**Kick-off: guarded FPV quadcopter for 360-degree interior filming**

A national heritage agency is tendering for its survey teams, who film the inside of churches, mills and halls for virtual tours. They need a small guarded FPV quadcopter of the 4-inch class that carries a 360-degree camera and stays out of its stitched picture. The framework is for 150 aircraft a year.

The camera lies flat, one lens up and one down, and weighs up to 200 g. Two types are in use, 46 x 124.5 mm and 60.4 x 81 mm in outline, both with rounded edges and up to 38 mm over the lenses. The first has its lenses 23 mm from one end, the second in the middle. To stay in the blind band, the aircraft in flight may be at most 30 mm thick.

Teams own 3-cell 1,350 mAh packs, 33 x 19 x 64 mm and 95 g, with XT60 and balance leads at one end. Two of them give 22.2 V.

Targets:
- at most 310 mm long and wide, guards included
- under 900 g at take-off, the limit of the crews' licences
- 290 W in hover, for at least 4 minutes
- full thrust at least twice the take-off weight
- lower lens at least 5 mm clear when standing on a flat floor
- guards that survive touching a wall at 0.5 m/s
- pilot's camera tilted by hand, 0 to 30 degrees
- use indoors and in dry weather

The tender scores repair: teams must be able to change damaged frame parts with hand keys, without soldering.

We aim at a tender price of 1,100 euros without camera, packs and transmitter, and 10,000 euros of tooling in all.

We have printers for rigid plastics (filament and powder), sheet-metal work, lathes, mills, a router, small injection presses and an electronics bench. Regular suppliers do castings, rubber, extrusions, anodising and springs.

---

**Fitting everything into the blind band**

The camera, the packs and 30 mm of thickness decide most of this aircraft. I plan on a built mass of 333.5 g. With 200 g of camera and 190 g of packs it takes off at 724 g, or 7.1 N, so each rotor carries 1.8 N in hover. My load cases are 5 N of thrust at each motor, 3 g on the camera (6 N), and a 3 g landing.

The usual frame carries its motors on top. But a motor of 10 mm standing on a 22 mm body puts the propeller seat at 32 mm, already over the limit. So I use two decks, which hold the camera and the packs between them, and hang the motors under the upper one as pushers. Propellers, boards and servo then all run between the decks.

The pack sets the depth: 19 mm, plus 0.6 of play and two 1 mm skins, is 21.6 mm. Two 2 mm plates held 18 mm apart make 22 mm, and the roof and floor of each battery pod stand in windows of the plates. Were the pods wholly between the plates, the frame would grow by nearly 4 mm.

The camera sits in the middle and the packs go in from the sides. The motors come as close as the camera allows. At (±72.5, ±79.4) from the centre, the 50.8 mm blades pass the camera liner's corners by 2.5 mm. Fore and aft, the guard rings leave 41.6 mm between them, enough for the 33 mm pack, which stands about 31 mm out of its pod.

**Plates that are also the arms**

The upper plate carries the motors on struts 4.9 to 7 mm wide. If one 4.9 x 2 mm strut took all 5 N at 60 mm from its column, the stress would be 5 x 60 / 3.27 = 92 MPa. Aluminium 7075-T6 yields near 500 MPa. Carbon laminate would save about 44 g over the two plates, but costs more, and the 900 g limit has room for metal. Phenolic sheet is cheap and light but far too flexible for such struts. I rout both plates from sheet and anodise them black. Sixteen turned 6061 columns, 5 mm across, join them with M3 screws at both ends.

**Holding the camera, the packs and the pilot's view**

One liner takes both cameras: its opening is the two outlines laid across each other. Its walls press 0.2 mm on the camera and curve in to lips that overhang 1.3 mm. The lips must stretch as the camera goes in, so the liner is TPU. We print only rigid plastics, so it is moulded. It is the one piece that gets a tool, and most of the tooling money goes there. That the lips hold the camera at 6 N isn't shown: the push-out force must be measured on the first mouldings, and the lips made deeper if it falls short.

The pods are printed PETG, which does not grip a pack. A bought silicone band hooks behind the back wall and snaps over the pack's outer end. I estimate its pull at 18 N, against 0.095 x 9.81 x 3 = 2.8 N from the pack at 3 g.

The fork at the nose holds a 14 mm FPV camera, clamped over rubber washers by one M2 screw a side. Shoulders inside the ears stop it at 0 and 30 degrees. The ears run down 2.5 mm below the plate and are the front feet, so the fork is sintered PA12 rather than filament-printed.

**Guards**

Each guard is an open ring, 4.4 wide and 6 high, 3.4 mm outside the blade tips; its end block comes within 2 mm. Four different guards would need four moulds, so they are printed in PETG. Two M2 screws from below hold each one, and square spigots in pockets of the lower plate stop its feet turning. The front rings also carry a grooved ledge for an antenna and a socket that parks a balance plug.

**Standing on the floor without showing in the picture**

The lower lens reaches 8 mm below the lower plate. Fixed legs long enough to clear it would stand in the picture, so the rear feet fold. A yoke turns on an axis 11 mm above the plate's underside, lies flat in flight and swings down 135 degrees. The aircraft then stands 5.7 degrees nose down on the two prongs and the fork's ears.

About two thirds of the weight, 4.7 N, is on the rear feet. Measured square to the floor, these stand 22 mm ahead of the pivot and 35 mm below it, so the weight pushes the leg onto its stop against a drag of up to 22/35, or 0.6 of that load. The stop is a heel that meets the lower plate almost directly above the feet.

To raise the aircraft off its belly, a servo would start with the feet about 35 mm behind the pivot and half the weight on them: 3.6 x 0.035 = 0.13 N m. The 9 g servo stalls at 0.15 but is good for only 0.05 steadily. So the gear moves only in the air or in the hand, and the horn has more play in its slot than the leg has on its trunnions. The trunnions and the heel take the landing, not the gear train. At 3 g each prong carries 7 N, and 7 x 14.5 / 58 = 1.8 MPa at its root is little for sintered PA12, which breaks near 45.

The leg is sintered PA12, which forms its slot and bores without supports. Its closed bores cannot pass over two fixed trunnions, so one wall of the printed PETG housing is a separate piece.

**Rotors and wiring**

The motors are bought 2104 outrunners of 1,800 rpm/V, with three-blade 4023 propellers driven directly. Torque and thrust both rise with speed squared. If 5 N takes the peak torque of 0.058 N m, hover takes 0.058 x 1.8 / 5 = 0.021, under the steady rating of 0.034. The motors' own ball bearings carry the thrust.

The packs are in series, so both plugs carry the full current: 13 A in hover and 44 A at the motors' peak. XT60 plugs allow 30 A, and 60 A for short peaks. The leads are 14 AWG. One bought board combines flight controller and four 40 A motor drives, with the video unit on the same four screws below it. There is no fuse, since a blown one would drop the aircraft.

Motor wires run under the middle struts in small channels that are taped round them; glued ones would hinder moving the motors to a new plate with their wires on. Beside the propellers, the leads lie in troughs on the liner, which the upper plate closes.

**Building and repairing it**

The aircraft is built on the upper plate, lying on its back. Motors, wire covers, boards and columns go on first, then pods, fork and the finished gear unit. Liner and FPV camera follow. The lower plate, with its guards already on, closes the frame with 16 screws, and the propellers come last. Everything soldered hangs on the upper plate, so the lower plate, guards, liner and leg can be changed with hand keys once the taped antennas are peeled off the front rings. For the leg's sake the servo is held by two M2 socket screws, which form their thread in the housing; cross-head screws would need a screwdriver besides the keys. The upper plate is different: a bent arm means moving motors and boards to a new plate, and the pods have power leads threaded through them.

**Check against the brief**

- Thickness: met, 27 mm over liner and fork against 30 allowed, 22 mm over the plates.
- Plan size: met, 276 x 262 mm over the guards, where 310 is the limit.
- Take-off mass: met at the planned 724 g, under 900. The metal plates may add some tens of grams, which the limit covers; the first aircraft must be weighed.
- Hover power and time: to be tested. 13 A x 22.2 V is 289 W, and 80% of 1.35 Ah at 13 A lasts 5.0 minutes.
- Thrust: to be tested; 20 N against 7.1 N is 2.8 times.
- Lens clearance: met, about 11 mm with the long camera's lens aft and 7 mm with the square one; 5 are needed. Turned round, the long camera has only about 3 mm, so it must always go in lens aft. If the gear fails to lower, the lens touches the floor. This stays open: the agency must be asked whether its crews may then land on a soft mat.
- Wall touch at 0.5 m/s: missed at the weakest places of the rings, where I estimate 0.3 m/s, to be tested. The rings fend off touches, not crashes. They must take (0.5/0.3)² = 2.8 times the energy without bending onto the blades, so a thicker ring has to be worked out and run against a wall before release. It may cost some tens of grams.
- Pilot's camera: met, 0 to 30 degrees between stops.
- Dry use: met; boards and motors are unsealed.
- Repair without solder: met for lower plate, guards, liner, fork, leg and the leg's housing; missed for the pods, and for the upper plate until it is shown that the motor wires can stay on while everything is moved across. The taped wire covers come off for this, but the move to a new plate must be tried on the first aircraft. Before release each pod needs a slit that lets its leads and plug out whole and is then taped shut, to keep the leads off the blades. The slit pods must then be tested for strength.
- Price and tooling: not costed. Routed aluminium, printed plastics and a single mould serve them. Before we bid, parts, labour and mould must be priced for 150 aircraft a year, against 1,100 euros each and 10,000 of tooling.

The parking socket's slits are 7.5 mm apart, like the ribs of the usual balance plug; at 5.4 mm it would not fit. A plug with other ribs must be tucked under the pack band with its lead, since hanging loose it could reach the blades. Two changes are not in the model yet: it still has the thinner rings and pods without slits.

design.py (build123d, millimetres) builds the pieces and their assembly, and ends with product, the parts list, where each made piece names the folder of its shop programs. Its other words: bodies: what moves as one, the first standing still; joins: how the copies of a body hold; joints: a tree, each at 0 in the pose drawn; holds_by: the pair that keeps a setting, or hand, or load; lifted: off the floor for this move; stops: copies that meet at the end of a range; cables: drawn only; order: each copy with the way it comes from, and how far; show: about six seconds of the product at work; in_place: wound, tied or threaded where it sits; carries: the load of its use; yearly: how many are made in a year; spec: the ratings, loads, sizes and flows of such a product; drives: what moves each axis; tools: tool points with their payload; balances: it walks, flies, swims or balances. Part 1 of 2:

FILE: design.py
"""Guarded 4-inch quadcopter that carries a 360-degree camera flat in its middle."""
import math

from build123d import *

# The nose points to -y. Heights are measured from the underside of the bottom plate.
# Outlines are lists of (x, y, corner radius) for the +x half.

# Plates and columns
PLATE = 2
GAP = 18
DECK = PLATE + GAP  # underside of the top plate
TOP = DECK + PLATE
MID = TOP / 2
STAND = 2.5  # liner and fork reach this far below the bottom plate
INSIDE_R = 0.9  # smallest inside corner of the routed plates
COLUMN_D = 5
COLUMN_THREAD = 3
COLUMN_THREAD_DEPTH = 5
COLUMN_CORE = 2.5
COLUMN_CHAMFER = 0.3
M3_HOLE = 3.2
M2_HOLE = 2.2
M2_SEAT_D, M2_SEAT_DEPTH = 3.8, 0.5  # counterbore for an M2 button head; its depth keeps the motor screws off the windings
HEADS = {3: (6, 0.8, 2, 1.5), 2: (3.5, 1.3, 1.3, 0.9)}  # by thread: diameter, height, key, depth of the socket
NOSE_COLUMN = (18.8, -107)
FRONT_COLUMN = (14.8, -67.3)
WAIST_COLUMN = (36, 27.3)
POD_COLUMN = (73.8, 21.6)
BACK_COLUMN = (14.8, 69.3)
TAIL_COLUMN = (20.6, 106.8)
SLEEVE_BORE, SLEEVE_R = 5.5, 4  # printed sleeves over the columns
LEAD_IN = 0.4

# Rotors
MOTOR_X, MOTOR_Y = 72.5, 79.4
MOTOR_PCD = 12  # four M2 on a 12 mm circle, the standard face of 20xx motors
PAD_R = 8.7
PAD_HOLE = 6
MOTOR_D, MOTOR_H = 25.5, 10  # 2104 outrunner, base to propeller seat
MOTOR_BASE = 2.8
STATOR_D, STATOR_H, STATOR_Z, END_TURNS = 21, 4, 3.8, 0.6
MOTOR_TUBE_D = 8.4
MOTOR_SHAFT = 3
BEARING_D, BEARING_H = 7, 2.5
BEARING_Z = (0.9, 4.5)
PROP_R, PROP_PITCH = 50.8, 58  # 4023 propeller
PROP_HUB_D, PROP_HUB_H = 10, 4.5
PROP_RAKE = 1.3  # the tips rise above the hub's middle, and run in the middle of the guards
PROP_STUB, PROP_SCREWS = 1.5, 5  # T-mount: 1.5 mm stub, two M2 screws 5 apart
PROP_ROOM = PROP_R + 2
BLADE = [(4, 4.8, 1.7), (9, 6, 1.5), (16, 8.6, 1.3), (25, 11.6, 1.2), (35, 11.5, 1.1), (44, 9, 0.9), (50.7, 4, 0.6)]  # radius, chord, thickness

# Top plate
NOSE_EDGE = [(9.3, -109, 2), (12, -113.6, 3), (24, -113.6, 6)]
TAIL_EDGE = [(25, 112.8, 6), (12.8, 112.8, 3), (9, 116.3, 4)]
ARM_ROOT = (44.8, 34.8, 1.2)
FINGER_BEND = (54, 27.7, 25)
POD_END, FINGER_OUT, FINGER_IN = 77.8, 25.5, 17.9
POD_WINDOW = [(70.6, FINGER_IN, 2), (69.4, 20.6, 1), (42, 25.7, 10.5)]
ARM_WINDOWS = [
    [(38.6, -37.8, 1.5), (73.5, -78, 0), (70, -80.5, 0), (27.4, -72.3, 2.5), (31.3, -58, 10), (31.7, -45.3, 6)],
    [(23.7, -77.3, 4), (62.7, -84.3, 1.2), (62.7, -88.6, 1.2), (27, -106.6, 1.5), (23.7, -102.5, 2)],
    [(40, 37.3, 1.5), (73.5, 77, 0), (70, 79.3, 0), (31.3, 63.6, 2), (31.3, 47, 4)],
    [(30.5, 68.8, 3), (62.8, 82, 1.5), (62.8, 87, 1.5), (25, 105.8, 2), (25, 74, 3)],
]
PLUG_WINDOW = [(2.4, -93.3, 2.5), (4.7, -88, 9), (4.7, -80.3, 9), (2.4, -75.6, 2.5)]
STEPPED_SLOT = [(6.7, 76, 3), (15.3, 76, 4), (15.3, 87.5, 2), (10.6, 90.3, 1), (10.6, 99.3, 1.5), (6.7, 99.3, 1)]
CROSS_SLOT = [(3, 105.5, 12), (7.6, 104.4, 1), (7.6, 110.4, 3)]
STACK_Y, STACK_PITCH = -87.2, 25.5  # standard 25.5 mm square of flight controllers

# Bottom plate
NOSE_NOTCH = [(15, -108, 3), (15, -114, 1.5), (27.5, -114, 2), (29.8, -111, 2)]
PROP_EDGE = [(22.2, 94, 40), (22.6, 70, 45), (33.8, 42.5, 40), (51, 27.6, 35)]
FINGER_END, FINGER_NECK = 85.5, 20.2
TAIL_FOOT = [(30.4, 110.6, 2), (29, 116.6, 1.2), (25.5, 115, 1)]
LEG_WAY, LEG_WAY_WIDE, LEG_WAY_FRONT = 16.6, 18.8, 73.8  # half widths and front edge of the notch for the leg

# Camera liner
LINER_Y = 1
STICK = (46, 124.5)  # stick-type 360 camera
SQUARE = (60.4, 81)  # square-type 360 camera
LINER_H, LINER_WALL = 27, 1.6
LINER_CORNER, LINER_BLEND, LINER_RIM = 9, 2.5, 0.7
LINER_SQUEEZE, LINER_FLAT = 0.2, 4  # the walls press on the camera, and curve in from this far above and below its middle
LINER_LIP, LINER_LIP_Z, LINER_RAMP = 1.3, 12, 30  # overhang and height of the lips, and the angle of their lead-in
LINER_BELT, LINER_BELT_TOP, LINER_PAD, LINER_SIDE_BELT = 2.8, 9, 18, 40
LINER_BELT_LOW, LINER_FLOAT = 5, 1  # top of the belt under the blade tips, and room for the liner's play in the plates
TROUGH_Z, TROUGH_FLOOR, TROUGH_WALL = 12.6, 1, 1.2  # troughs that keep the leads out of the propellers
TROUGH_X, TROUGH_FROM, TROUGH_TO, TROUGH_NOSE = 31.3, 47, 58, (29, -67.5)
SLIT_Y, SLIT_W, SLIT_Z = -5.2, 6.4, 8
TOP_OPENING = ((50.8, 128.3), (64.2, 84.8), 9)
BOTTOM_OPENING = ((49.8, 128.3), (64.2, 84.8), 10.9)

# Battery pods
FIT = 0.3  # play round printed pieces
PACK_W, PACK_H = 33, 19  # largest section of the slim 3S 1350 mAh pack, 64 long, with XT60 and balance leads at its outer end
PACK_CORNER = 1
POD_SKIN, POD_WALL = 1, 1.4
POD_BACK, POD_BACK_T, POD_BACK_TOP = 42.5, 2, 16  # the pack stops against this wall
POD_NOTCH, POD_LEDGE, EYE_H = 51, 9, 3.5
POD_SLANT = (46, 55)  # between these the side walls rise off the bottom plate
POD_RIB, POD_HOLLOW = 2, 15
POD_WAY_Y, POD_WAY_TOP = 19.3, 18.7  # the way beside the pack for band and leads
BAND_W, BAND_T, BAND_END = 4, 2, 74.5  # silicone band, slack in the empty pod; a pack stretches it by half, with 18 N
PLUG_W, PLUG_H, PLUG_L, PLUG_PINS, PLUG_CUPS = 15.6, 8.2, 16, 7.2, 3.5  # XT60
PLUG_Z = MID - PACK_H / 2 - FIT + PLUG_H / 2
POWER_D = 2.4  # 14 AWG wire with thin FEP insulation
LEAD_Y, LEAD_LOW, LEAD_HIGH = 21.2, 14.9, 17.35  # where a plug's two leads enter the pod
TIE_W, TIE_T, TIE_HEAD = 2.5, 1, (4.7, 3.6, 5)

# Guards
GUARD_R, GUARD_W, GUARD_H, GUARD_TOP = 58.6, 4.4, 6, 12.6
GUARD_SCREW_L = 10  # ends inside the guard
GUARD_PILOT = 1.7  # the M2 screws form their own thread
SPIGOT, SPIGOT_H, SPIGOT_PLAY = 3.6, 0.8, 0.2  # a square under each foot, in a pocket of the bottom plate
POD_FOOT, POD_FOOT_SIZE = (82, 23.3), (7.6, 5.4)
END_FOOT_R, FRONT_FOOT_ANGLE, REAR_FOOT_ANGLE, END_FOOT_L = 55.9, 146, 144.5, 4.8
LUG_ANGLE, LUG_L, LUG_W, LUG_WALL = -35.5, 6.3, 12.8, 0.9  # parks the pack's balance plug, JST-XH with four pins
LUG_SLIT, LUG_SLIT_PITCH, LUG_SILL = 1.6, 7.5, 1.6
LEDGE_FROM, LEDGE_TO, LEDGE_W = 116, 135, 1.7
ANTENNA_D = 1.1

# Camera fork
FPV_W = 14  # nano FPV camera, M2 side holes
FPV_Y, FPV_Z = -127, 15
FPV_BACK, FPV_BODY, FPV_LENS = 5, 9, 5.5
FPV_TILT = 30
EAR_T = 3
FORK_FACE, FORK_BACK, FORK_ARCH = -113.5, -108.5, 10
EAR = [(-111, DECK, 0), (-115, DECK, 3), (-122.3, 17.7, 1), (-123.8, 19.6, 1), (-131.5, 19.6, 3.5), (-131.5, -STAND, 4.5), (-122.6, -STAND, 3.5), (-122.6, 9, 2), (-111, FORK_ARCH, 0)]
EAR_LOW_HOLE = (-127.3, 1.5)
EAR_RECESS = 1.2
WASHER_T, WASHER_GAP = 0.6, 0.5  # rubber washer, free and squeezed
PEG_X, PEG_W, PEG_END, PEG_H = 12.4, 4, -119, 3
COAX_X = 4.7

# Landing gear
LEG_Y, LEG_SWING = 90, 135  # pivot and travel; the lowered feet stand 22 ahead of the pivot and 35 below it
LEG_UP, LEG_DOWN = 4, 3.4  # the crossbar's faces, from the pivot
PRONG_X, PRONG_T, PRONG_BOTTOM, PRONG_TOP, PRONG_END = 9, 3.2, 7, 17.4, 131.5
LEG_BAR = (105, 117)
LEG_HALF = 16
LEG_SHOULDER = 4  # the cheeks narrow this far ahead of the crossbar, and swing clear of the tail sleeves
CHEEK_OUT, CHEEK_T, CHEEK_PLAY, HUB_R = 18.4, 2.7, 0.2, 6
HEEL_Y = 68.5  # the lowered leg's heel lies under the bottom plate as far as this
PIVOT_D, PIVOT_PLAY, PIVOT_CHAMFER = 7, 0.5, 0.3  # a trunnion on each wall of the housing
HORN_REACH, HORN_HUB_R, HORN_T, HORN_PLAY = 13, 3.6, 1.5, 0.35
HORN_SCREW_D, HORN_SCREW_H = 3.6, 1
SERVO_X = 0.5  # plane of the servo's ears
SERVO_L, SERVO_W, SERVO_AXIS = 22.8, 12.2, 6.1
SERVO_UP, SERVO_DOWN, SERVO_BOSS_H = 6.8, 15.9, 4
SERVO_EARS, SERVO_EAR_T, SERVO_HOLES = 32.3, 2.5, (-19.2, 8.6)
SPLINE_D, SPLINE_H = 4.8, 3
HORN_TOP = SERVO_UP + SERVO_BOSS_H + SPLINE_H + 1.2
WALL_X = CHEEK_OUT + CHEEK_PLAY  # inner faces of the housing
ROOF_T, HOUSING_FRONT, HOUSING_END = 1.2, 78, 112.4
SERVO_SCREW_L, POST_L, POST_W = 7, 5, 4.4  # M2 screws that form their own thread in the posts
POWDER_WAY = 3.5  # empties the horn's slot after sintering
DRIVER_WAY = 4.2  # to the servo's rear screw, through the leg
HORN_WAY = 4

# Motor wires under the middle struts
WIRE_D, WIRE_PITCH = 1.1, 1.2  # 24 AWG thin-wall wire
CORE_D = 0.7  # 28 AWG cores of the servo, receiver and video leads
REAR_STRUT, FRONT_STRUT = ((63, 79.3), (28.2, 65)), ((60, -81.2), (23.7, -74.4))
COVER_X, COVER_L, COVER_WALL = 45, 22, 0.7

# Boards
FC_SIZE, FC_T, FC_Z = 33, 1.6, 15
GROMMET_D, GROMMET_LOW = 4.4, 1.6
SPACER_H = 6
VTX_SIZE, VTX_T = 30, 1.2
VTX_Z = FC_Z - GROMMET_LOW - SPACER_H - VTX_T
PHASE_PADS = (-7.5, -4.8, -2.1, 2.1, 4.8, 7.5)
TAB_W, TAB_END, POWER_PAD_Y, VIDEO_SOCKET_Y = 13, 22.4, 19, 11.7  # the controller's tab carries the battery pads and the capacitor
CAP_D, CAP_L = 6.3, 11
NUT_H, NUT_FLATS = 1.6, 4
RX_SIZE, RX_Z = (18, 10.5, 2.8), 14.2

ABOVE = (Align.CENTER, Align.CENTER, Align.MIN)
BELOW = (Align.CENTER, Align.CENTER, Align.MAX)


def pair(point):
    return [point, (-point[0], *point[1:])]


def four(point):
    return pair(point) + pair((point[0], -point[1]))


def forward(points):
    """The same corners on the front half, in the opposite order."""
    return [(x, -y, r) for x, y, r in reversed(points)]


def both_sides(half):
    return half + [(-x, y, r) for x, y, r in reversed(half)]


def polar(radius, angle):
    return radius * math.cos(math.radians(angle)), radius * math.sin(math.radians(angle))


def outline(corners):
    """A face through (x, y, corner radius)."""
    with BuildSketch(mode=Mode.PRIVATE) as sketch:
        with BuildLine():
            FilletPolyline([c[:2] for c in corners], radius=[c[2] for c in corners], close=True)
        make_face()
    face = sketch.face()
    return face if face.normal_at().Z > 0 else -face


def pad_corner(before, after, centre):
    """Where the two struts' outer edges meet, so that their rounding is the motor pad."""
    touch = []
    for (x, y, _), side in ((before, 1), (after, -1)):
        dx, dy = x - centre[0], y - centre[1]
        touch.append(math.atan2(dy, dx) + side * math.acos(PAD_R / math.hypot(dx, dy)))
    half = (touch[1] - touch[0]) % math.tau / 2
    x, y = polar(PAD_R / math.cos(half), math.degrees(touch[0] + half))
    return centre[0] + x, centre[1] + y, PAD_R


MOTORS = four((MOTOR_X, MOTOR_Y))
COLUMNS = pair(NOSE_COLUMN) + pair(FRONT_COLUMN) + four(WAIST_COLUMN) + four(POD_COLUMN) + pair(BACK_COLUMN) + pair(TAIL_COLUMN)
MOTOR_HOLES = [polar(MOTOR_PCD / 2, 45 + 90 * k) for k in range(4)]
MOTOR_SCREWS = [(x + u, y + v) for x, y in MOTORS for u, v in MOTOR_HOLES]
STACK_HOLES = four((STACK_PITCH / 2, STACK_PITCH / 2))
STACK_SCREWS = [(x, STACK_Y + y) for x, y in STACK_HOLES]
FRONT_FOOT, REAR_FOOT = polar(END_FOOT_R, FRONT_FOOT_ANGLE), polar(END_FOOT_R, REAR_FOOT_ANGLE)
GUARD_POD_FOOT = (POD_FOOT[0] - MOTOR_X, POD_FOOT[1] - MOTOR_Y)
GUARD_SCREWS = four(POD_FOOT) + pair((MOTOR_X + FRONT_FOOT[0], -MOTOR_Y - FRONT_FOOT[1])) + pair((MOTOR_X + REAR_FOOT[0], MOTOR_Y + REAR_FOOT[1]))
GUARD_FOOT_TURNS = [0, 0, 0, 0, -FRONT_FOOT_ANGLE, FRONT_FOOT_ANGLE, REAR_FOOT_ANGLE, -REAR_FOOT_ANGLE]


# ---------------------------------------------------------------- plates and columns
def camera_opening(stick, square, radius):
    with BuildSketch(mode=Mode.PRIVATE) as opening:
        with Locations((0, LINER_Y)):
            RectangleRounded(*stick, radius)
            RectangleRounded(*square, radius)
        fillet([v for v in opening.vertices() if abs(abs(v.X) - stick[0] / 2) < 0.01 and abs(v.Y - LINER_Y) < square[1] / 2], 1.5)
    return opening.sketch


def top_plate_profile():
    finger = [ARM_ROOT, FINGER_BEND, (POD_END, FINGER_OUT, 3.3), (POD_END, FINGER_IN, 3.3), *POD_WINDOW]
    front_finger = [(x, -y, r) for x, y, r in finger]
    half = [*NOSE_EDGE, pad_corner(NOSE_EDGE[-1], front_finger[0], (MOTOR_X, -MOTOR_Y)), *front_finger,
            *reversed(finger), pad_corner(ARM_ROOT, TAIL_EDGE[0], (MOTOR_X, MOTOR_Y)), *TAIL_EDGE]
    with BuildSketch(mode=Mode.PRIVATE) as windows:
        for corners in ARM_WINDOWS:
            add(outline(corners))
        with Locations(MOTORS):
            Circle(PAD_R, mode=Mode.SUBTRACT)
        fillet([v for v in windows.vertices() if abs(math.hypot(v.X - MOTOR_X, abs(v.Y) - MOTOR_Y) - PAD_R) < 0.01], INSIDE_R)
        add(outline(STEPPED_SLOT))
        mirror(about=Plane.YZ)
        add(outline(both_sides(PLUG_WINDOW)))
        add(outline(both_sides(CROSS_SLOT)))
    with BuildSketch(mode=Mode.PRIVATE) as profile:
        add(outline(both_sides(half)))
        add(windows.sketch, mode=Mode.SUBTRACT)
        add(camera_opening(*TOP_OPENING), mode=Mode.SUBTRACT)
    return profile.sketch


def make_top_plate():
    with BuildPart() as plate:
        extrude(top_plate_profile(), amount=PLATE, dir=(0, 0, 1))
        with Locations(Plane.XY.offset(PLATE)):
            with Locations(COLUMNS):
                Hole(M3_HOLE / 2)
            with Locations(MOTORS):
                Hole(PAD_HOLE / 2)
            with Locations(MOTOR_SCREWS + STACK_SCREWS):
                CounterBoreHole(M2_HOLE / 2, M2_SEAT_D / 2, M2_SEAT_DEPTH)
    return plate.part


def bottom_plate_profile():
    finger = [*PROP_EDGE, (FINGER_END, FINGER_OUT + 0.4, 2.2), (FINGER_END, FINGER_NECK, 2.2), (POD_END + 1, FINGER_NECK, 1), (POD_END - 0.6, FINGER_IN, 2), *POD_WINDOW]
    notch = [(LEG_WAY, TAIL_FOOT[-1][1], 2), (LEG_WAY, LEG_BAR[0] + 0.5, 2), (LEG_WAY_WIDE, LEG_BAR[0] - 2.5, 2), (LEG_WAY_WIDE, LEG_WAY_FRONT, INSIDE_R)]
    half = [*NOSE_NOTCH, *[(x, -y, r) for x, y, r in finger], *reversed(finger), *TAIL_FOOT, *notch]
    with BuildSketch(mode=Mode.PRIVATE) as profile:
        add(outline(both_sides(half)))
        add(camera_opening(*BOTTOM_OPENING), mode=Mode.SUBTRACT)
    return profile.sketch


def foot_pockets():
    """Seats for the guards' spigots."""
    with BuildSketch(mode=Mode.PRIVATE) as pockets:
        with Locations([Pos(x, y) * Rot(0, 0, turn) for (x, y), turn in zip(GUARD_SCREWS, GUARD_FOOT_TURNS)]):
            RectangleRounded(SPIGOT + SPIGOT_PLAY, SPIGOT + SPIGOT_PLAY, INSIDE_R)
    return pockets.sketch


def make_bottom_plate():
    with BuildPart() as plate:
        extrude(bottom_plate_profile(), amount=PLATE, dir=(0, 0, 1))
        with BuildSketch(Plane.XY.offset(PLATE)):
            add(foot_pockets())
        extrude(amount=-SPIGOT_H - SPIGOT_PLAY, mode=Mode.SUBTRACT)
        with Locations(COLUMNS):
            Hole(M3_HOLE / 2)
        with Locations(GUARD_SCREWS):
            Hole(M2_HOLE / 2)
    return plate.part


def make_column():
    with BuildPart() as column:
        Cylinder(COLUMN_D / 2, GAP, align=ABOVE)
        chamfer(column.edges().filter_by(GeomType.CIRCLE), COLUMN_CHAMFER)
        Hole(COLUMN_CORE / 2)
        with Locations(Plane.XY.offset(GAP), Plane.YX):
            Hole(COLUMN_THREAD / 2, COLUMN_THREAD_DEPTH)
    return column.part


# ---------------------------------------------------------------- plastic pieces
def from_below(places, z):
    """Places for holes that enter at height z and run upward."""
    return [Plane((x, y, z), z_dir=(0, 0, -1)) for x, y in places]


def sleeve_bores(places):
    """Bores that slide over the columns, with a lead-in at the upper end."""
    with Locations(places):
        CounterSinkHole(SLEEVE_BORE / 2, SLEEVE_BORE / 2 + LEAD_IN, GAP, 90)


def liner_section(inside):
    """Half a section from the centre of a corner to the wall's inner or outer face, with the camera's side at x = LINER_CORNER."""
    side, top = LINER_CORNER - LINER_SQUEEZE + (0 if inside else LINER_WALL), LINER_H / 2
    lip = LINER_CORNER - LINER_LIP
    rim = lip + (top - LINER_LIP_Z) * math.tan(math.radians(LINER_RAMP)) if inside else lip + LINER_WALL + LINER_SQUEEZE
    with BuildSketch(mode=Mode.PRIVATE) as section:
        with BuildLine():
            Polyline((rim, top), (0, top), (0, 0), (side, 0), (side, LINER_FLAT))
            TangentArc((side, LINER_FLAT), (lip, LINER_LIP_Z) if inside else (rim, top), tangent=(0, 1))
            if inside:
                Line((lip, LINER_LIP_Z), (rim, top))
        make_face()
        fillet(section.vertices().sort_by_distance((lip, LINER_LIP_Z) if inside else (rim, top))[0], LINER_RIM)
        mirror(about=Plane.XZ)
    return section.sketch


def liner_body(inside):
    """The barrel-shaped room for either camera, or the liner's outside round it. The section runs along both outlines and the blend between them."""
    (x0, y0), (x1, y1) = ([s / 2 - LINER_CORNER for s in size] for size in (STICK, SQUARE))
    reach = LINER_CORNER + LINER_BLEND
    turn = math.degrees(math.acos((x0 + reach - x1) / reach))
    waist = y1 + polar(reach, turn)[1]
    section = Plane.XZ * liner_section(inside)
    with BuildPart(mode=Mode.PRIVATE) as body:
        with BuildSketch():
            Polygon((0, 0), (x1, 0), (x1, y1), (x0, waist), (x0, y0), (0, y0), align=None)
        extrude(amount=LINER_H / 2, both=True)
        extrude(Pos(x1, y1) * section, amount=y1, dir=(0, -1, 0))
        revolve((Pos(x1, y1) * section).faces(), Axis((x1, y1, 0), (0, 0, 1)), turn)
        revolve((Pos(x0, waist) * section).faces(), Axis((x0 + reach, waist, 0), (0, 0, 1)), turn)
        extrude(Pos(x0, waist) * section, amount=y0 - waist, dir=(0, 1, 0))
        revolve((Pos(x0, y0) * section).faces(), Axis((x0, y0, 0), (0, 0, 1)), 90)
        extrude(Pos(x0, y0) * Rot(0, 0, 90) * section, amount=x0, dir=(-1, 0, 0))
        mirror(about=Plane.YZ)
        mirror(about=Plane.XZ)
    return body.part


def make_camera_liner():
    """Origin at the camera's centre. The soft walls curve over the camera's edges, and spread as it is pushed in."""
    width, length = (s + 2 * LINER_BELT for s in STICK)
    front = [(TROUGH_X, -TROUGH_FROM, 0), (TROUGH_X, -TROUGH_TO, 0), (*TROUGH_NOSE, 0)]
    rear = [(TROUGH_X, TROUGH_FROM, 0), (TROUGH_X, TROUGH_TO, 0)]
    with BuildPart() as liner:
        # The belt sits on the bottom plate, and the end pads reach up to the top plate.
        with BuildSketch(Plane.XY.offset(LINER_BELT_TOP - MID)):
            RectangleRounded(width, length, LINER_CORNER + LINER_BELT)
            Rectangle(SQUARE[0] + 2 * LINER_BELT, LINER_SIDE_BELT)
        extrude(amount=PLATE - LINER_BELT_TOP)
        with Locations([(x, y - LINER_Y, LINER_BELT_LOW - MID) for x, y in MOTORS]):
            Cylinder(PROP_ROOM + LINER_FLOAT, LINER_BELT_TOP, align=ABOVE, mode=Mode.SUBTRACT)  # room for the blade tips
        add(liner_body(inside=False))
        with Locations((0, 0, LINER_BELT_TOP - MID)):
            Box(LINER_PAD, length, DECK - LINER_BELT_TOP, align=ABOVE)
        # Where the leads pass a propeller they lie in a trough, which the top plate closes
        with BuildSketch(Plane.XY.offset(TROUGH_Z - MID)):
            add(outline(both_sides([*front, (STICK[0] / 2 - LINER_CORNER, -STICK[1] / 2, 0)])))
            add(outline(both_sides(rear)))
        extrude(amount=TROUGH_FLOOR)
        with BuildSketch(Plane.XY.offset(TROUGH_Z - MID)):
            for fence in (front, rear):
                add(outline(fence + [(x - TROUGH_WALL, y, r) for x, y, r in reversed(fence)]))
            mirror(about=Plane.YZ)
        extrude(amount=DECK - FIT - TROUGH_Z)
        add(liner_body(inside=True), mode=Mode.SUBTRACT)
        with Locations((0, SLIT_Y - LINER_Y, SLIT_Z - MID)):
            Box(length, SLIT_W, LINER_H, align=ABOVE, mode=Mode.SUBTRACT)
    return liner.part


def make_battery_pod():
    """The +x pod, about the aircraft's centre. Roof and floor stand in the windows of the plates."""
    side = [(POD_END, FINGER_OUT - FIT, 3), (60, 26.3, 30), (POD_NOTCH - 3, 29.6, 0), (POD_BACK, 29.6, 0)]
    window = [(POD_END + 5, FINGER_IN, 0), *POD_WINDOW]
    width, height, stop, eye = PACK_W + 2 * FIT, PACK_H + 2 * FIT, POD_BACK + POD_BACK_T, POD_LEDGE - EYE_H
    lengthwise = (Align.MIN, Align.CENTER, Align.MIN)
    with BuildSketch() as panel:
        add(outline(window + forward(window)))
        offset(amount=-FIT)
        split(bisect_by=Plane.YZ.offset(POD_END), keep=Keep.BOTTOM)
    with BuildPart() as pod:
        with BuildSketch(Plane.XY.offset(PLATE)):
            add(outline(side + forward(side)))
        extrude(amount=GAP)
        with BuildSketch(Plane.XZ.offset(-PACK_W), Plane.XZ.offset(POD_COLUMN[1])):
            Polygon((POD_BACK, PLATE), (POD_SLANT[1], PLATE), (POD_SLANT[0], eye), (POD_BACK, eye), align=None)
        extrude(amount=PACK_W - POD_COLUMN[1], mode=Mode.SUBTRACT)
        # The side walls are notched at the inner end, for the band and the leads.
        with Locations([(POD_NOTCH, y, POD_LEDGE) for y in (-PACK_W, PACK_W)]):
            Box(POD_NOTCH, PACK_W + BAND_T, DECK - POD_LEDGE, align=(Align.MAX, Align.CENTER, Align.MIN), mode=Mode.SUBTRACT)
        with BuildSketch(Plane.XY.offset(MID + height / 2 + POD_SKIN)):
            add(panel.sketch)
        extrude(amount=MID + height / 2 + POD_SKIN - DECK, dir=(0, 0, -1))
        with BuildSketch(Plane.XY.offset(PLATE)):
            add(panel.sketch)
        extrude(amount=MID + height / 2 + POD_SKIN - DECK, dir=(0, 0, -1))
        # Room for the pack, with a flared mouth
        with BuildSketch(Plane.YZ.shift_origin((0, 0, MID)).offset(stop)):
            RectangleRounded(width, height, PACK_CORNER)
        extrude(amount=POD_END, mode=Mode.SUBTRACT)
        with BuildSketch(Plane.YZ.shift_origin((0, 0, MID)).offset(POD_END - 2 * LEAD_IN)):
            RectangleRounded(width, height, PACK_CORNER)
        with BuildSketch(Plane.YZ.shift_origin((0, 0, MID)).offset(POD_END)):
            RectangleRounded(width + 2 * LEAD_IN, height + 2 * LEAD_IN, PACK_CORNER + 2 * LEAD_IN)
        loft(mode=Mode.SUBTRACT)
        # The band is passed over the back wall, and hooks under a lip behind it
        with Locations((POD_BACK, 0, POD_BACK_TOP)):
            Box(POD_BACK_T, PACK_W - BAND_T, DECK - POD_BACK_TOP, align=lengthwise, mode=Mode.SUBTRACT)
        with Locations((POD_BACK - BAND_T, 0, POD_LEDGE + BAND_W + FIT)):
            Box(BAND_T, PACK_W / 2, POD_BACK_TOP - POD_LEDGE - BAND_W - FIT, align=lengthwise)
        # Band and leads run beside the pack, and pass the columns at the mouth.
        with Locations((POD_NOTCH, 0, POD_LEDGE)):
            Box(POD_END, 2 * POD_WAY_Y, POD_WAY_TOP - POD_LEDGE, align=lengthwise, mode=Mode.SUBTRACT)
        with Locations((POD_NOTCH, 0, LEAD_LOW - POWER_D / 2 - FIT)):
            Box(POD_RIB, 2 * (LEAD_Y + FIT) + POWER_D, POD_WAY_TOP - LEAD_LOW + POWER_D / 2 + FIT, align=lengthwise, mode=Mode.SUBTRACT)
        with Locations((POD_NOTCH + POD_RIB, 0, eye)):
            Box(POD_HOLLOW, 2 * (FINGER_OUT - POD_WALL), POD_WAY_TOP - eye, align=lengthwise, mode=Mode.SUBTRACT)
        # Eyes round the waist columns
        with BuildSketch(Plane.XY.offset(eye)):
            with Locations(WAIST_COLUMN):
                Circle(SLEEVE_R)
                Rectangle(POD_BACK - WAIST_COLUMN[0] + 1, 4.6, align=(Align.MIN, Align.CENTER))
            mirror(about=Plane.XZ)
        extrude(amount=EYE_H)
        sleeve_bores([(x, s * y, z) for (x, y), z in ((WAIST_COLUMN, POD_LEDGE), (POD_COLUMN, DECK)) for s in (1, -1)])
    return pod.part


def guard(front, mirrored):
    """An open ring about the motor's axis, from the pod's corner to the end bay."""
    start = math.degrees(math.atan2(GUARD_POD_FOOT[1], GUARD_POD_FOOT[0]))
    end = FRONT_FOOT_ANGLE if front else REAR_FOOT_ANGLE
    level = GUARD_TOP - GUARD_H / 2
    with BuildPart() as ring:
        with BuildSketch(Plane.XZ.rotated((0, 0, start))) as band:
            with Locations((GUARD_R - GUARD_W / 2, level)):
                Rectangle(GUARD_W, GUARD_H)
            fillet(band.vertices(), 0.9)
        revolve(axis=Axis.Z, revolution_arc=end - start)
        with BuildSketch(Plane.XY.offset(GUARD_TOP)):
            with Locations(GUARD_POD_FOOT):
                RectangleRounded(*POD_FOOT_SIZE, 1)
            with PolarLocations(END_FOOT_R, 1, end):
                RectangleRounded(2 * (END_FOOT_R - PROP_ROOM), END_FOOT_L, 1)
        extrude(amount=PLATE - GUARD_TOP)
        # The spigots keep the feet from turning
        with BuildSketch(Plane.XY.offset(PLATE)):
            with Locations(GUARD_POD_FOOT, Pos(polar(END_FOOT_R, end)) * Rot(0, 0, end)):
                RectangleRounded(SPIGOT, SPIGOT, INSIDE_R)
        extrude(amount=-SPIGOT_H)
        chamfer([e for face in ring.faces().group_by(Axis.Z)[0] for e in face.edges()], SPIGOT_PLAY)
        if front:
            # Socket for the balance plug: two slits take the plug's ribs, and a sill closes the mouth below.
            lug = Plane.XY.offset(GUARD_TOP).rotated((0, 0, LUG_ANGLE))
            outward = (Align.MIN, Align.CENTER, Align.MAX)
            with BuildSketch(lug):
                with Locations((GUARD_R - 2, 0)):
                    RectangleRounded(LUG_L + 2, LUG_W, 0.4, align=(Align.MIN, Align.CENTER))
            extrude(amount=-GUARD_H)
            with Locations(lug * Pos(GUARD_R + LEAD_IN, 0, -LUG_WALL)):
                Box(LUG_L, LUG_W - 2 * LUG_WALL, GUARD_H - 2 * LUG_WALL, align=outward, mode=Mode.SUBTRACT)
                Box(LUG_L - LEAD_IN - LUG_SILL, LUG_W - 2 * LUG_WALL, GUARD_H, align=outward, mode=Mode.SUBTRACT)
            with Locations([lug * Pos(GUARD_R + LEAD_IN, s * LUG_SLIT_PITCH / 2) for s in (1, -1)]):
                Box(LUG_L, LUG_SLIT, LUG_WALL, align=outward, mode=Mode.SUBTRACT)
            # Ledge with a groove for an antenna
            with BuildSketch(Plane.XZ.rotated((0, 0, LEDGE_FROM))):
                with Locations((GUARD_R - 1, level)):
                    Rectangle(LEDGE_W + 1, GUARD_H, align=(Align.MIN, Align.CENTER))
                with Locations((GUARD_R + LEDGE_W, level)):
                    RegularPolygon(ANTENNA_D + 0.2, 4, mode=Mode.SUBTRACT)
            revolve(axis=Axis.Z, revolution_arc=LEDGE_TO - LEDGE_FROM)
        with Locations(from_below([GUARD_POD_FOOT, FRONT_FOOT if front else REAR_FOOT], PLATE - SPIGOT_H)):
            CounterSinkHole(GUARD_PILOT / 2, M2_HOLE / 2, GUARD_TOP, 90)
        if mirrored:
            mirror(about=Plane.YZ, mode=Mode.REPLACE)
    return ring.part


def make_front_guard_right():
    return guard(True, False)


def make_front_guard_left():
    return guard(True, True)


def make_rear_guard_left():
    return guard(False, False)


def make_rear_guard_right():
    return guard(False, True)


def make_camera_fork():
    """About the aircraft's centre. Its ears hold the FPV camera and are the front feet."""
    x, y = NOSE_COLUMN
    side = FPV_W / 2 + EAR_T
    block = [(x - 2.3, FORK_FACE, 2), (x + 0.5, y - SLEEVE_R + 0.3, 0), (x, y, 0), (x - 3, y + 1, 0), (x - 6, FORK_BACK, 2)]
    with BuildPart() as ear:
        with BuildSketch(Plane.YZ):
            add(outline(EAR))
        extrude(amount=EAR_T / 2, both=True)
        fillet([e for e in ear.edges().filter_by(Plane.YZ) if e.center().Y < EAR[0][0] - 0.1], 0.7)
        with BuildSketch(Plane.YZ):
            with Locations((FPV_Y, FPV_Z), EAR_LOW_HOLE):
                Circle(M2_HOLE / 2)
        extrude(amount=EAR_T, both=True, mode=Mode.SUBTRACT)
    with BuildPart() as fork:
        with BuildSketch(Plane.XY.offset(PLATE)):
            add(outline(both_sides(block)))
            with Locations(pair(NOSE_COLUMN)):
                Circle(SLEEVE_R)
            with Locations([(s * u, FORK_FACE + 0.2) for s in (1, -1) for u in (13, 15.2)]):
                Circle(0.6)  # ribs
        extrude(amount=GAP)
        with Locations((0, FORK_BACK - 1.3, 0)):
            Box(2 * side, 10, FORK_ARCH, align=(Align.CENTER, Align.MAX, Align.MIN), mode=Mode.SUBTRACT)
        with Locations((COAX_X, FORK_BACK, 0)):
            Box(2.6, 6, FORK_ARCH, align=ABOVE, mode=Mode.SUBTRACT)
        with Locations(pair((x + 4.2, y, PLATE + EYE_H))):
            Box(10, 12, GAP - EYE_H - 2.5, align=ABOVE, mode=Mode.SUBTRACT)  # the sleeves are open to the side
        with Locations(pair((side - EAR_T / 2, 0))):
            add(ear.part)
        with BuildSketch(Plane.XY.offset(FORK_ARCH + 0.6)):
            with Locations((0, FORK_FACE + 1)):
                Rectangle(2 * side + 4, 3, align=(Align.CENTER, Align.MAX))
            with Locations([(k * (FPV_W + EAR_T), FORK_FACE) for k in (-1, 0, 1)]):
                RectangleRounded(FPV_W, 10, 2, align=(Align.CENTER, Align.MAX), mode=Mode.SUBTRACT)
        extrude(amount=DECK - FORK_ARCH - 0.9)  # blends the ears into the wall
        # Shoulders inside the ears end the camera's tilt
        knee = -FPV_BACK * math.tan(math.radians(FPV_TILT / 2))
        run, rise = polar(4, 90 - FPV_TILT)
        with BuildSketch(Plane.YZ.offset(FPV_W / 2 - 1), Plane.YZ.offset(-FPV_W / 2)):
            with Locations((FPV_Y + FPV_BACK, FPV_Z)):
                Polygon((0, knee), (0, -5), (4, -5), (4, knee + rise), (run, knee + rise), align=None)
        extrude(amount=1)
        with BuildSketch(Plane.YZ.offset(side - EAR_RECESS), Plane.YZ.offset(-side)):
            with Locations((FPV_Y, FPV_Z)):
                SlotOverall(6.6, 4.6)
        extrude(amount=EAR_RECESS, mode=Mode.SUBTRACT)
        with BuildSketch():
            with Locations(pair((PEG_X, FORK_FACE + 3))):
                RectangleRounded(PEG_W, FORK_FACE + 3 - PEG_END, 0.8, align=(Align.CENTER, Align.MAX))
        extrude(amount=PEG_H)
        sleeve_bores(pair((*NOSE_COLUMN, DECK)))
    return fork.part


def housing_wall():
    """The +x wall under the roof: it follows the propeller, and carries a trunnion for the leg and the sleeve for the tail column."""
    with BuildPart(mode=Mode.PRIVATE) as wall:
        with BuildSketch(Plane.XY.offset(PLATE)):
            with Locations((WALL_X, HOUSING_FRONT)):
                Rectangle(TAIL_COLUMN[0] + SLEEVE_R - WALL_X, TAIL_COLUMN[1] - HOUSING_FRONT, align=Align.MIN)
            with Locations(TAIL_COLUMN):
                Circle(SLEEVE_R)
            with Locations((MOTOR_X, MOTOR_Y)):
                Circle(PROP_ROOM, mode=Mode.SUBTRACT)
        extrude(amount=GAP - ROOF_T)
        with BuildSketch(Plane.YZ.offset(WALL_X)):
            with Locations((LEG_Y, MID)):
                Circle((PIVOT_D - PIVOT_PLAY) / 2)
        extrude(amount=-CHEEK_T)
        chamfer(wall.faces().sort_by(Axis.X)[0].edges(), PIVOT_CHAMFER)
        with Locations((*BACK_COLUMN, DECK - ROOF_T)):
            Cylinder(SLEEVE_R, EYE_H, align=BELOW)
    return wall.part


def make_gear_housing():
    """About the aircraft's centre: roof, +x wall and the servo's posts; open below."""
    with BuildPart() as housing:
        with BuildSketch(Plane.XY.offset(DECK)):
            roof = [(BACK_COLUMN[0] + 3, BACK_COLUMN[1] - 1.5, 1), (TAIL_COLUMN[0] + SLEEVE_R, HOUSING_FRONT, 0), (TAIL_COLUMN[0] + SLEEVE_R, TAIL_COLUMN[1], 0), (TAIL_COLUMN[0] - 2, HOUSING_END, 3)]
            add(outline(both_sides(roof)))
            with Locations(pair(BACK_COLUMN) + pair(TAIL_COLUMN)):
                Circle(SLEEVE_R)
            with Locations(pair((MOTOR_X, MOTOR_Y))):
                Circle(PROP_ROOM, mode=Mode.SUBTRACT)
        extrude(amount=-ROOF_T)
        add(housing_wall())
        # Posts for the servo's ears, and a rib that its case bears on
        with Locations([(SERVO_X + SERVO_EAR_T, LEG_Y + y, DECK) for y in SERVO_HOLES]):
            Box(POST_L, POST_W, DECK - MID + 3.5, align=(Align.MIN, Align.CENTER, Align.MAX))
            Box(POST_L + 3, POST_W, DECK - MID - HUB_R, align=(Align.MIN, Align.CENTER, Align.MAX))  # buttress, above the stowed leg
        with Locations((SERVO_X, LEG_Y - 2, DECK)):
            Box(3, 12, DECK - MID - SERVO_W / 2, align=BELOW)
        sleeve_bores(pair((*BACK_COLUMN, DECK)) + pair((*TAIL_COLUMN, DECK)))
        with BuildSketch(Plane.YZ.offset(SERVO_X + SERVO_EAR_T)):
            with Locations([(LEG_Y + y, MID) for y in SERVO_HOLES]):
                Circle(GUARD_PILOT / 2)
        extrude(amount=POST_L, mode=Mode.SUBTRACT)
        with BuildSketch(Plane.YZ.offset(SERVO_X + HORN_TOP)):
            with Locations((LEG_Y, MID)):
                Circle(HORN_WAY / 2)
        extrude(amount=10, mode=Mode.SUBTRACT)
    return housing.part


def make_housing_side():
    """The housing's -x wall. It goes on after the leg, and the two columns then lock it to the roof."""
    x, y = BACK_COLUMN
    with BuildPart() as side:
        add(housing_wall())
        with BuildSketch(Plane.XY.offset(DECK - ROOF_T)):
            Polygon((x, y), (x + SLEEVE_R, y - 1), (WALL_X + 2, y + 2), (WALL_X + 2, HOUSING_FRONT), (x + 1, HOUSING_FRONT), (x + 1, y + 3), align=None)
            with Locations((MOTOR_X, MOTOR_Y)):
                Circle(PROP_ROOM, mode=Mode.SUBTRACT)
        extrude(amount=-EYE_H)  # ties the wall to its eye
        sleeve_bores([(*place, DECK - ROOF_T) for place in (BACK_COLUMN, TAIL_COLUMN)])
        mirror(about=Plane.YZ, mode=Mode.REPLACE)
    return side.part


def make_wire_cover():
    """A channel that keeps a motor's three wires under their strut."""
    with BuildPart() as cover:
        Box(COVER_L, 3 * WIRE_PITCH + 2 * COVER_WALL, WIRE_D + 0.2 + COVER_WALL, align=BELOW)
        chamfer(cover.edges().filter_by(Axis.X).group_by(Axis.Z)[0], 0.4)
        Box(COVER_L, 3 * WIRE_PITCH, WIRE_D + 0.2, align=BELOW, mode=Mode.SUBTRACT)
    return cover.part


def horn_arm(grow=0.0):
    """Outline of the servo horn's arm along +x."""
    return outline([(0, -2.6 - grow, 0), (HORN_REACH + grow, -1.9 - grow, 1.7), (HORN_REACH + grow, 1.9 + grow, 1.7), (0, 2.6 + grow, 0)])


def make_landing_leg():
    """Stowed, about its pivot: a yoke round the servo that runs on the housing's trunnions, with two prongs as feet."""
    near, far = (y - LEG_Y for y in LEG_BAR)
    horn, collar, inner = SERVO_X + HORN_TOP, SERVO_X + SERVO_UP + SERVO_BOSS_H + FIT, CHEEK_OUT - CHEEK_T
    outer = [(CHEEK_OUT, -HUB_R, 0), (CHEEK_OUT, near - LEG_SHOULDER, 2), (LEG_HALF, near - 0.5, 2), (LEG_HALF, far, 3)]
    inside = [(-inner, -HUB_R, 0), (-inner, 9.3, 1), (-12.8, 12.3, 1), (-12.8, near, 1), (collar, near, 1), (collar, -HUB_R, 0)]
    with BuildPart() as prong:
        with BuildSketch(Plane.YZ):
            add(outline([(far - 5, PRONG_BOTTOM - MID, 1.5), (PRONG_END - LEG_Y, PRONG_BOTTOM - MID, 2.5), (PRONG_END - LEG_Y, PRONG_TOP - MID, 2.5), (far - 5, PRONG_TOP - MID, 1.5)]))
        extrude(amount=PRONG_T / 2, both=True)
        chamfer(prong.edges().filter_by(Plane.YZ), 0.6)
    with BuildPart() as leg:
        extrude(outline(both_sides(outer) + inside), amount=HUB_R + 1, both=True)
        with BuildSketch(Plane.YZ):
            Circle(HUB_R)
            Polygon((0, -HUB_R + 1), (near - 4, -LEG_DOWN), (far, -LEG_DOWN), (far, LEG_UP), (near + 3, LEG_UP), (0, HUB_R - 0.2), align=None)
        extrude(amount=CHEEK_OUT, both=True, mode=Mode.INTERSECT)
        with Locations(pair((PRONG_X, 0))):
            add(prong.part)
        # With the leg down, the bottom plate rests flat on this heel, right above the feet
        with BuildSketch(Plane.YZ):
            with Locations(Rot(0, 0, LEG_SWING)):
                Polygon((HEEL_Y - LEG_Y, -MID), (HEEL_Y - LEG_Y, -MID - 5), (-MID - 2, -MID), align=None)
        extrude(amount=PRONG_X + PRONG_T / 2 - 1, both=True)
        # Room for the servo's case with the leg down, and a way to its rear screw
        with BuildSketch(Plane.YZ.offset(-inner)):
            with Locations(Rot(0, 0, LEG_SWING)):
                Rectangle(SERVO_L, SERVO_W + 2 * FIT, align=(Align.MAX, Align.CENTER))
        extrude(amount=inner, mode=Mode.SUBTRACT)
        with BuildSketch(Plane.YZ):
            with Locations((SERVO_HOLES[1], 0)):
                Circle(DRIVER_WAY / 2)
        extrude(amount=-CHEEK_OUT, mode=Mode.SUBTRACT)
        with Locations(Plane.YZ.offset(CHEEK_OUT), Plane.ZY.offset(CHEEK_OUT)):
            CounterSinkHole(PIVOT_D / 2, PIVOT_D / 2 + PIVOT_CHAMFER, CHEEK_T, 90)
        # The horn slides into this slot from the front. It has more play than the trunnions, so it turns the leg and bears none of its load
        with BuildSketch(Plane.YZ.offset(inner)):
            add(horn_arm(HORN_PLAY))
        extrude(amount=horn - HORN_T - HORN_PLAY - inner, mode=Mode.SUBTRACT)
        for radius, top in ((HORN_HUB_R, inner), (HORN_SCREW_D / 2, inner + HORN_SCREW_H)):
            with BuildSketch(Plane.YZ.offset(collar)):
                SlotCenterPoint((-HUB_R, 0), (0, 0), 2 * (radius + HORN_PLAY))
            extrude(amount=top - collar, mode=Mode.SUBTRACT)
        with Locations(Plane.YZ.offset(CHEEK_OUT) * Pos(HORN_REACH - 3, 0)):
            Hole(POWDER_WAY / 2, CHEEK_T + HORN_PLAY)
    return leg.part


# ---------------------------------------------------------------- bought: motor and propellers
def make_motor_base():
    with BuildPart() as base:
        with BuildSketch():
            for angle in (45, -45):
                SlotCenterToCenter(MOTOR_PCD, 4.6, rotation=angle)
            Circle(5.2)
        extrude(amount=MOTOR_BASE)
        Cylinder(MOTOR_TUBE_D / 2, BEARING_Z[1] + BEARING_H, align=ABOVE)
        with Locations(MOTOR_HOLES):
            Hole(1)
        Hole(BEARING_D / 2 - 0.6)
        Cylinder(BEARING_D / 2, BEARING_Z[0] + BEARING_H, align=ABOVE, mode=Mode.SUBTRACT)
        with Locations((0, 0, BEARING_Z[1])):
            Cylinder(BEARING_D / 2, BEARING_H, align=ABOVE, mode=Mode.SUBTRACT)
    return base.part


def make_motor_stator():
    with BuildPart() as stator:
        with BuildSketch(Plane.XY.offset(STATOR_Z)):
            Circle(STATOR_D / 2)
            Circle(STATOR_D / 2 - 0.7, mode=Mode.SUBTRACT)
            with PolarLocations(STATOR_D / 2, 12, 15):
                Rectangle(3, 1.2, mode=Mode.SUBTRACT)
            with PolarLocations(7.5, 12):
                Rectangle(5.2, 1.4)
            Circle(5.4)
            Circle(MOTOR_TUBE_D / 2, mode=Mode.SUBTRACT)
        extrude(amount=STATOR_H)
    return stator.part


def make_motor_windings():
    with BuildPart() as windings:
        with BuildSketch(Plane.YZ.offset(5.9), mode=Mode.PRIVATE) as turn:
            with Locations((0, STATOR_Z + STATOR_H / 2)):
                RectangleRounded(3, STATOR_H + 2 * END_TURNS, 0.7)
                Rectangle(1.4, STATOR_H, mode=Mode.SUBTRACT)
        coil = extrude(turn.sketch, amount=3.6, mode=Mode.PRIVATE)
        with PolarLocations(0, 12):
            add(coil)
        with BuildSketch(Plane.XY.offset(STATOR_Z - END_TURNS)):
            Circle(6.4)  # the links from coil to coil
            Circle(5.4, mode=Mode.SUBTRACT)
        extrude(amount=END_TURNS - 0.1)
    return windings.part


def make_motor_bearing():
    with BuildPart() as bearing:
        Cylinder(BEARING_D / 2, BEARING_H, align=ABOVE)
        Hole(MOTOR_SHAFT / 2 + 0.02)
        with BuildSketch(Plane.XY, Plane.XY.offset(BEARING_H - 0.15)):
            Circle(BEARING_D / 2 - 0.5)
            Circle(MOTOR_SHAFT / 2 + 0.5, mode=Mode.SUBTRACT)
        extrude(amount=0.15, mode=Mode.SUBTRACT)  # shields
    return bearing.part


def make_motor_bell():
    with BuildPart() as bell:
        with BuildSketch(Plane.XZ):
            rim, shaft, skirt, hub, roof = MOTOR_D / 2, MOTOR_SHAFT / 2, STATOR_Z - 0.7, BEARING_Z[1] + BEARING_H + 0.1, MOTOR_H - 1.4
            Polygon((0, 0.2), (shaft + 0.7, 0.2), (shaft + 0.7, BEARING_Z[0] - 0.1), (shaft, BEARING_Z[0] - 0.1), (shaft, hub), (4, hub), (4, roof), (rim - 0.8, roof),
                    (rim - 0.8, skirt), (rim, skirt), (rim, roof + 0.2), (rim - 0.7, roof + 0.9), (4.6, roof + 0.9), (4.6, MOTOR_H), (PROP_STUB / 2, MOTOR_H), (PROP_STUB / 2, MOTOR_H + 3.5), (0, MOTOR_H + 3.5), align=None)
        revolve(axis=Axis.Z)
        with BuildSketch(Plane.XY.offset(roof)):
            with PolarLocations(8.3, 6):
                RectangleRounded(4.6, 5, 1.5)
        extrude(amount=2, mode=Mode.SUBTRACT)  # air windows
        with Locations(pair((PROP_SCREWS / 2, 0, MOTOR_H))):
            Hole(1, 2.9)
    return bell.part


def make_motor_magnets():
    with BuildPart() as magnets:
        with BuildSketch(Plane.XY.offset(STATOR_Z - 0.3)):
            Circle(MOTOR_D / 2 - 0.8)
            Circle(STATOR_D / 2 + 0.2, mode=Mode.SUBTRACT)
            with PolarLocations(STATOR_D / 2, 14):
                Rectangle(2.3, 0.9, mode=Mode.SUBTRACT)
        extrude(amount=STATOR_H + 0.6)
    return magnets.part

def propeller(clockwise):
    """Three blades; the hub's top face is z = 0, and the thrust is along +z."""
    with BuildPart() as prop:
        sections = []
        for radius, chord, thickness in BLADE:
            angle = min(math.degrees(math.atan(PROP_PITCH / (math.tau * radius))), 42)
            with BuildSketch(Plane.YZ.offset(radius), mode=Mode.PRIVATE) as section:
                with BuildLine(mode=Mode.PRIVATE) as airfoil:
                    ends = (-chord / 2, 0), (chord / 2, 0)
                    ThreePointArc(ends[0], (0, 0.8 * thickness), ends[1])
                    ThreePointArc(ends[1], (0, -0.2 * thickness), ends[0])
                with Locations((0, PROP_RAKE * (radius / PROP_R) ** 2 - PROP_HUB_H / 2)):
                    add(Face(airfoil.wire()), rotation=angle)
            sections.append(section.sketch)
        blade = loft(sections, mode=Mode.PRIVATE)
        Cylinder(PROP_HUB_D / 2, PROP_HUB_H, align=BELOW)
        with PolarLocations(0, 3):
            add(blade)
        Hole(PROP_STUB / 2 + 0.02)
        with Locations(pair((PROP_SCREWS / 2, 0))):
            Hole(1.05)
        if clockwise:
            mirror(about=Plane.XZ, mode=Mode.REPLACE)
    return prop.part


def make_propeller_ccw():
    return propeller(False)


def make_propeller_cw():
    return propeller(True)


# ---------------------------------------------------------------- bought: 9 g servo
def make_servo_case():
    """The output is the z axis, the ears' underside z = 0."""
    middle = SERVO_AXIS - SERVO_L / 2
    with BuildPart() as case:
        with BuildSketch(Plane.XY.offset(-SERVO_DOWN)):
            with Locations((middle, 0)):
                RectangleRounded(SERVO_L, SERVO_W, 0.6)
        extrude(amount=SERVO_DOWN + SERVO_UP)
        with BuildSketch():
            with Locations((middle, 0)):
                RectangleRounded(SERVO_EARS, SERVO_W, 1)
            with Locations([(x, 0) for x in SERVO_HOLES]):
                Circle(1.05, mode=Mode.SUBTRACT)
        extrude(amount=SERVO_EAR_T)
        with BuildSketch(Plane.XY.offset(SERVO_UP)):
            Circle(5.8)
            with Locations((-6.6, 0)):
                Circle(2.8)
        extrude(amount=SERVO_BOSS_H)
        with Locations((0, 0, SERVO_UP + SERVO_BOSS_H)):
            Hole(SPLINE_D / 2 + 0.05, 4)
    return case.part


def make_servo_output():
    top = SERVO_UP + SERVO_BOSS_H + SPLINE_H
    with BuildPart() as output:
        with Locations((0, 0, top)):
            Cylinder(SPLINE_D / 2, SPLINE_H + 3.9, align=BELOW)
            with PolarLocations(SPLINE_D / 2, 21):
                Box(0.5, 0.3, SPLINE_H - 0.4, align=BELOW, mode=Mode.SUBTRACT)
    return output.part


def make_servo_horn():
    low = SERVO_UP + SERVO_BOSS_H + 0.5
    with BuildPart() as horn:
        with Locations((0, 0, low)):
            Cylinder(HORN_HUB_R, HORN_TOP - low, align=ABOVE)
        with BuildSketch(Plane.XY.offset(HORN_TOP)):
            add(horn_arm())
            with Locations([(HORN_REACH - 2 * k, 0) for k in (1, 2, 3)]):
                Circle(0.5, mode=Mode.SUBTRACT)
        extrude(amount=-HORN_T)
        with Locations((0, 0, low)):
            Cylinder(SPLINE_D / 2, SPLINE_H - 0.5, align=ABOVE, mode=Mode.SUBTRACT)
        with Locations((0, 0, HORN_TOP)):
            Cylinder(HORN_SCREW_D / 2, HORN_SCREW_H, align=ABOVE)  # head of the horn's screw
    return horn.part


# ---------------------------------------------------------------- bought: electrics
def make_controller_board():
    with BuildPart() as board:
        with BuildSketch():
            RectangleRounded(FC_SIZE, FC_SIZE, (FC_SIZE - STACK_PITCH) / 2)
            RectangleRounded(TAB_W, TAB_END, 1, align=(Align.CENTER, Align.MIN))
            with Locations(STACK_HOLES):
                Circle(1.6, mode=Mode.SUBTRACT)
        extrude(amount=FC_T)
        with Locations((0, VIDEO_SOCKET_Y, 0)):
            Box(4.6, 3, 2.4, align=BELOW)
    return board.part


def make_controller_chips():
    """Parts on the controller's upper side: processor, gyro, regulator coils, and the sockets."""
    with BuildPart() as chips:
        with Locations((0, -0.4)):
            Box(20, 24.5, 0.1, align=ABOVE)
        for x, y, size in ((0, -5.5, (10, 10, 1.5)), (-7.5, 3, (3, 2.5, 1)), (7.5, 3.5, (4, 4, 2)), (7.5, -3, (4, 4, 2)), (-7.7, -3, (3, 3, 1)),
                           (0, 4.5, (3.2, 8.8, 3)), (0, -13.6, (10, 4.2, 2.9)), (0, 13.6, (5.6, 4.2, 2.9))):
            with Locations((x, y)):
                Box(*size, align=ABOVE)
        with Locations((0, 4.5, 0.6)):
            Box(2.5, 8.2, 3, align=ABOVE, mode=Mode.SUBTRACT)  # USB-C mouth, under the window in the deck
    return chips.part


def make_controller_bridge():
    """Two motor drives under the controller: twelve transistors and two driver chips."""
    with BuildPart() as bridge:
        Box(11, 20, 0.1, align=BELOW)
        with Locations((2, 0)):
            with GridLocations(3.4, 3.3, 2, 6):
                Box(3, 3, 1, align=BELOW)
        with Locations((-3.5, 0)):
            with GridLocations(0, 9, 1, 2):
                Box(3.8, 3.8, 0.9, align=BELOW)
    return bridge.part


def solder_pad(width, length):
    """A pad that wraps the board's edge, which is x = 0."""
    with BuildPart() as pad:
        with Locations((0.1, 0, -0.2)):
            Box(length, width, FC_T + 0.4, align=(Align.MAX, Align.CENTER, Align.MIN))
        Box(length, width, FC_T, align=(Align.MAX, Align.CENTER, Align.MIN), mode=Mode.SUBTRACT)
    return pad.part


def make_phase_pad():
    return solder_pad(2, 2.6)


def make_power_pad():
    return solder_pad(4, 3.2)


def make_controller_grommet():
    with BuildPart() as grommet:
        with Locations((0, 0, -GROMMET_LOW)):
            Cylinder(GROMMET_D / 2, DECK - FC_Z + GROMMET_LOW, align=ABOVE)
        with BuildSketch():
            Circle(GROMMET_D)
            Circle(1.6, mode=Mode.SUBTRACT)
        extrude(amount=FC_T, mode=Mode.SUBTRACT)
        Hole(1.05)
    return grommet.part


def make_stack_spacer():
    with BuildPart() as spacer:
        Cylinder(2, SPACER_H, align=ABOVE)
        Hole(M2_HOLE / 2)
    return spacer.part


def make_video_board():
    with BuildPart() as board:
        with BuildSketch():
            RectangleRounded(VTX_SIZE, VTX_SIZE, (VTX_SIZE - STACK_PITCH) / 2)
            with Locations(STACK_HOLES):
                Circle(M2_HOLE / 2, mode=Mode.SUBTRACT)
        extrude(amount=VTX_T)
        with Locations((COAX_X, 1.5 - VTX_SIZE / 2, VTX_T), (-COAX_X, 1.5 - VTX_SIZE / 2, VTX_T)):
            Box(4, 3, 1.4, align=ABOVE)  # camera and antenna sockets
        with Locations((0, 1.5 - VTX_SIZE / 2, VTX_T)):
            Box(4.6, 3, 4, align=ABOVE)  # harness socket
    return board.part


def make_video_shield():
    with BuildPart() as shield:
        Box(19, 21, 2, align=ABOVE)
        chamfer(shield.edges().group_by(Axis.Z)[-1], 0.4)
    return shield.part


def make_receiver():
    """Its taped back is z = 0."""
    with BuildPart() as receiver:
        with BuildSketch():
            RectangleRounded(*RX_SIZE[:2], 1)
        extrude(amount=1.4)
        with Locations((-4, 0), (2, 0)):
            Box(4.5, 4.5, RX_SIZE[2] - 0.5, align=ABOVE)
        with Locations((7, 2)):
            Cylinder(1.2, RX_SIZE[2], align=ABOVE)  # antenna socket
    return receiver.part


def make_capacitor():
    with BuildPart() as capacitor:
        Cylinder(CAP_D / 2, CAP_L, align=ABOVE)
        fillet(capacitor.edges().filter_by(GeomType.CIRCLE), 0.5)
    return capacitor.part


def make_battery_plug():
    """XT60, its mouth at x = 0 and its solder cups toward +x."""
    with BuildPart() as plug:
        with BuildSketch(Plane.YZ) as shell:
            Rectangle(PLUG_W, PLUG_H)
            chamfer(shell.vertices().group_by(Axis.X)[0], 2.4)  # the keyed side, -y, is minus
        extrude(amount=PLUG_L)
        extrude(offset(Plane.YZ * shell.sketch_local, -0.8, mode=Mode.PRIVATE), amount=PLUG_L / 2, dir=(1, 0, 0), mode=Mode.SUBTRACT)
        with BuildSketch(Plane.YZ.offset(1)):
            with Locations(pair((PLUG_PINS / 2, 0))):
                Circle(1.75)
        extrude(amount=PLUG_L + PLUG_CUPS - 1)
    return plug.part


def make_pack_band():
    """Slack, round the back wall of the +x pod. It is lifted over the roof while the pack goes in, and then snapped over the pack's end and its leads."""
    half = PACK_W / 2 + FIT
    with BuildPart() as band:
        with BuildSketch():
            add(outline([(POD_BACK - BAND_T, -half - BAND_T, BAND_T + 1), (BAND_END + BAND_T, -half - BAND_T, BAND_T + 3), (BAND_END + BAND_T, half + BAND_T, BAND_T + 3), (POD_BACK - BAND_T, half + BAND_T, BAND_T + 1)]))
            add(outline([(POD_BACK, -half, 1), (BAND_END, -half, 3), (BAND_END, half, 3), (POD_BACK, half, 1)]), mode=Mode.SUBTRACT)
        extrude(amount=BAND_W)
    return band.part


def make_cable_tie():
    """Closed round a plug's two leads, which run along x. It stops against the pod's rib and takes the pull of unplugging."""
    with BuildPart() as tie:
        with BuildSketch(Plane.YZ):
            SlotCenterToCenter(LEAD_HIGH - LEAD_LOW, POWER_D + 2 * TIE_T, rotation=90)
            SlotCenterToCenter(LEAD_HIGH - LEAD_LOW, POWER_D, rotation=90, mode=Mode.SUBTRACT)
        extrude(amount=TIE_W / 2, both=True)
        with Locations((0, -POWER_D / 2 - TIE_T / 2, 0)):
            Box(*TIE_HEAD, align=(Align.CENTER, Align.MAX, Align.CENTER))
    return tie.part


def make_fpv_camera():
    """About its pivot, looking along -y."""
    with BuildPart() as camera:
        with BuildSketch(Plane.XZ.offset(-FPV_BACK)):
            RectangleRounded(FPV_W, FPV_W - 1.5, 1.5)
        extrude(amount=FPV_BODY)
        with BuildSketch(Plane.XZ.offset(FPV_BODY - FPV_BACK)):
            Circle(4)
        extrude(amount=FPV_LENS - 3)
        with BuildSketch(Plane.XZ.offset(FPV_BODY - FPV_BACK + FPV_LENS - 3)):
            Circle(5)
        extrude(amount=3)
        with BuildSketch(Plane.XZ.offset(FPV_BODY - FPV_BACK + FPV_LENS)):
            Circle(3.8)
        extrude(amount=-0.6, mode=Mode.SUBTRACT)
        with Locations(Plane.YZ.offset(FPV_W / 2), Plane.ZY.offset(FPV_W / 2)):
            Hole(1, 3.5)
    return camera.part
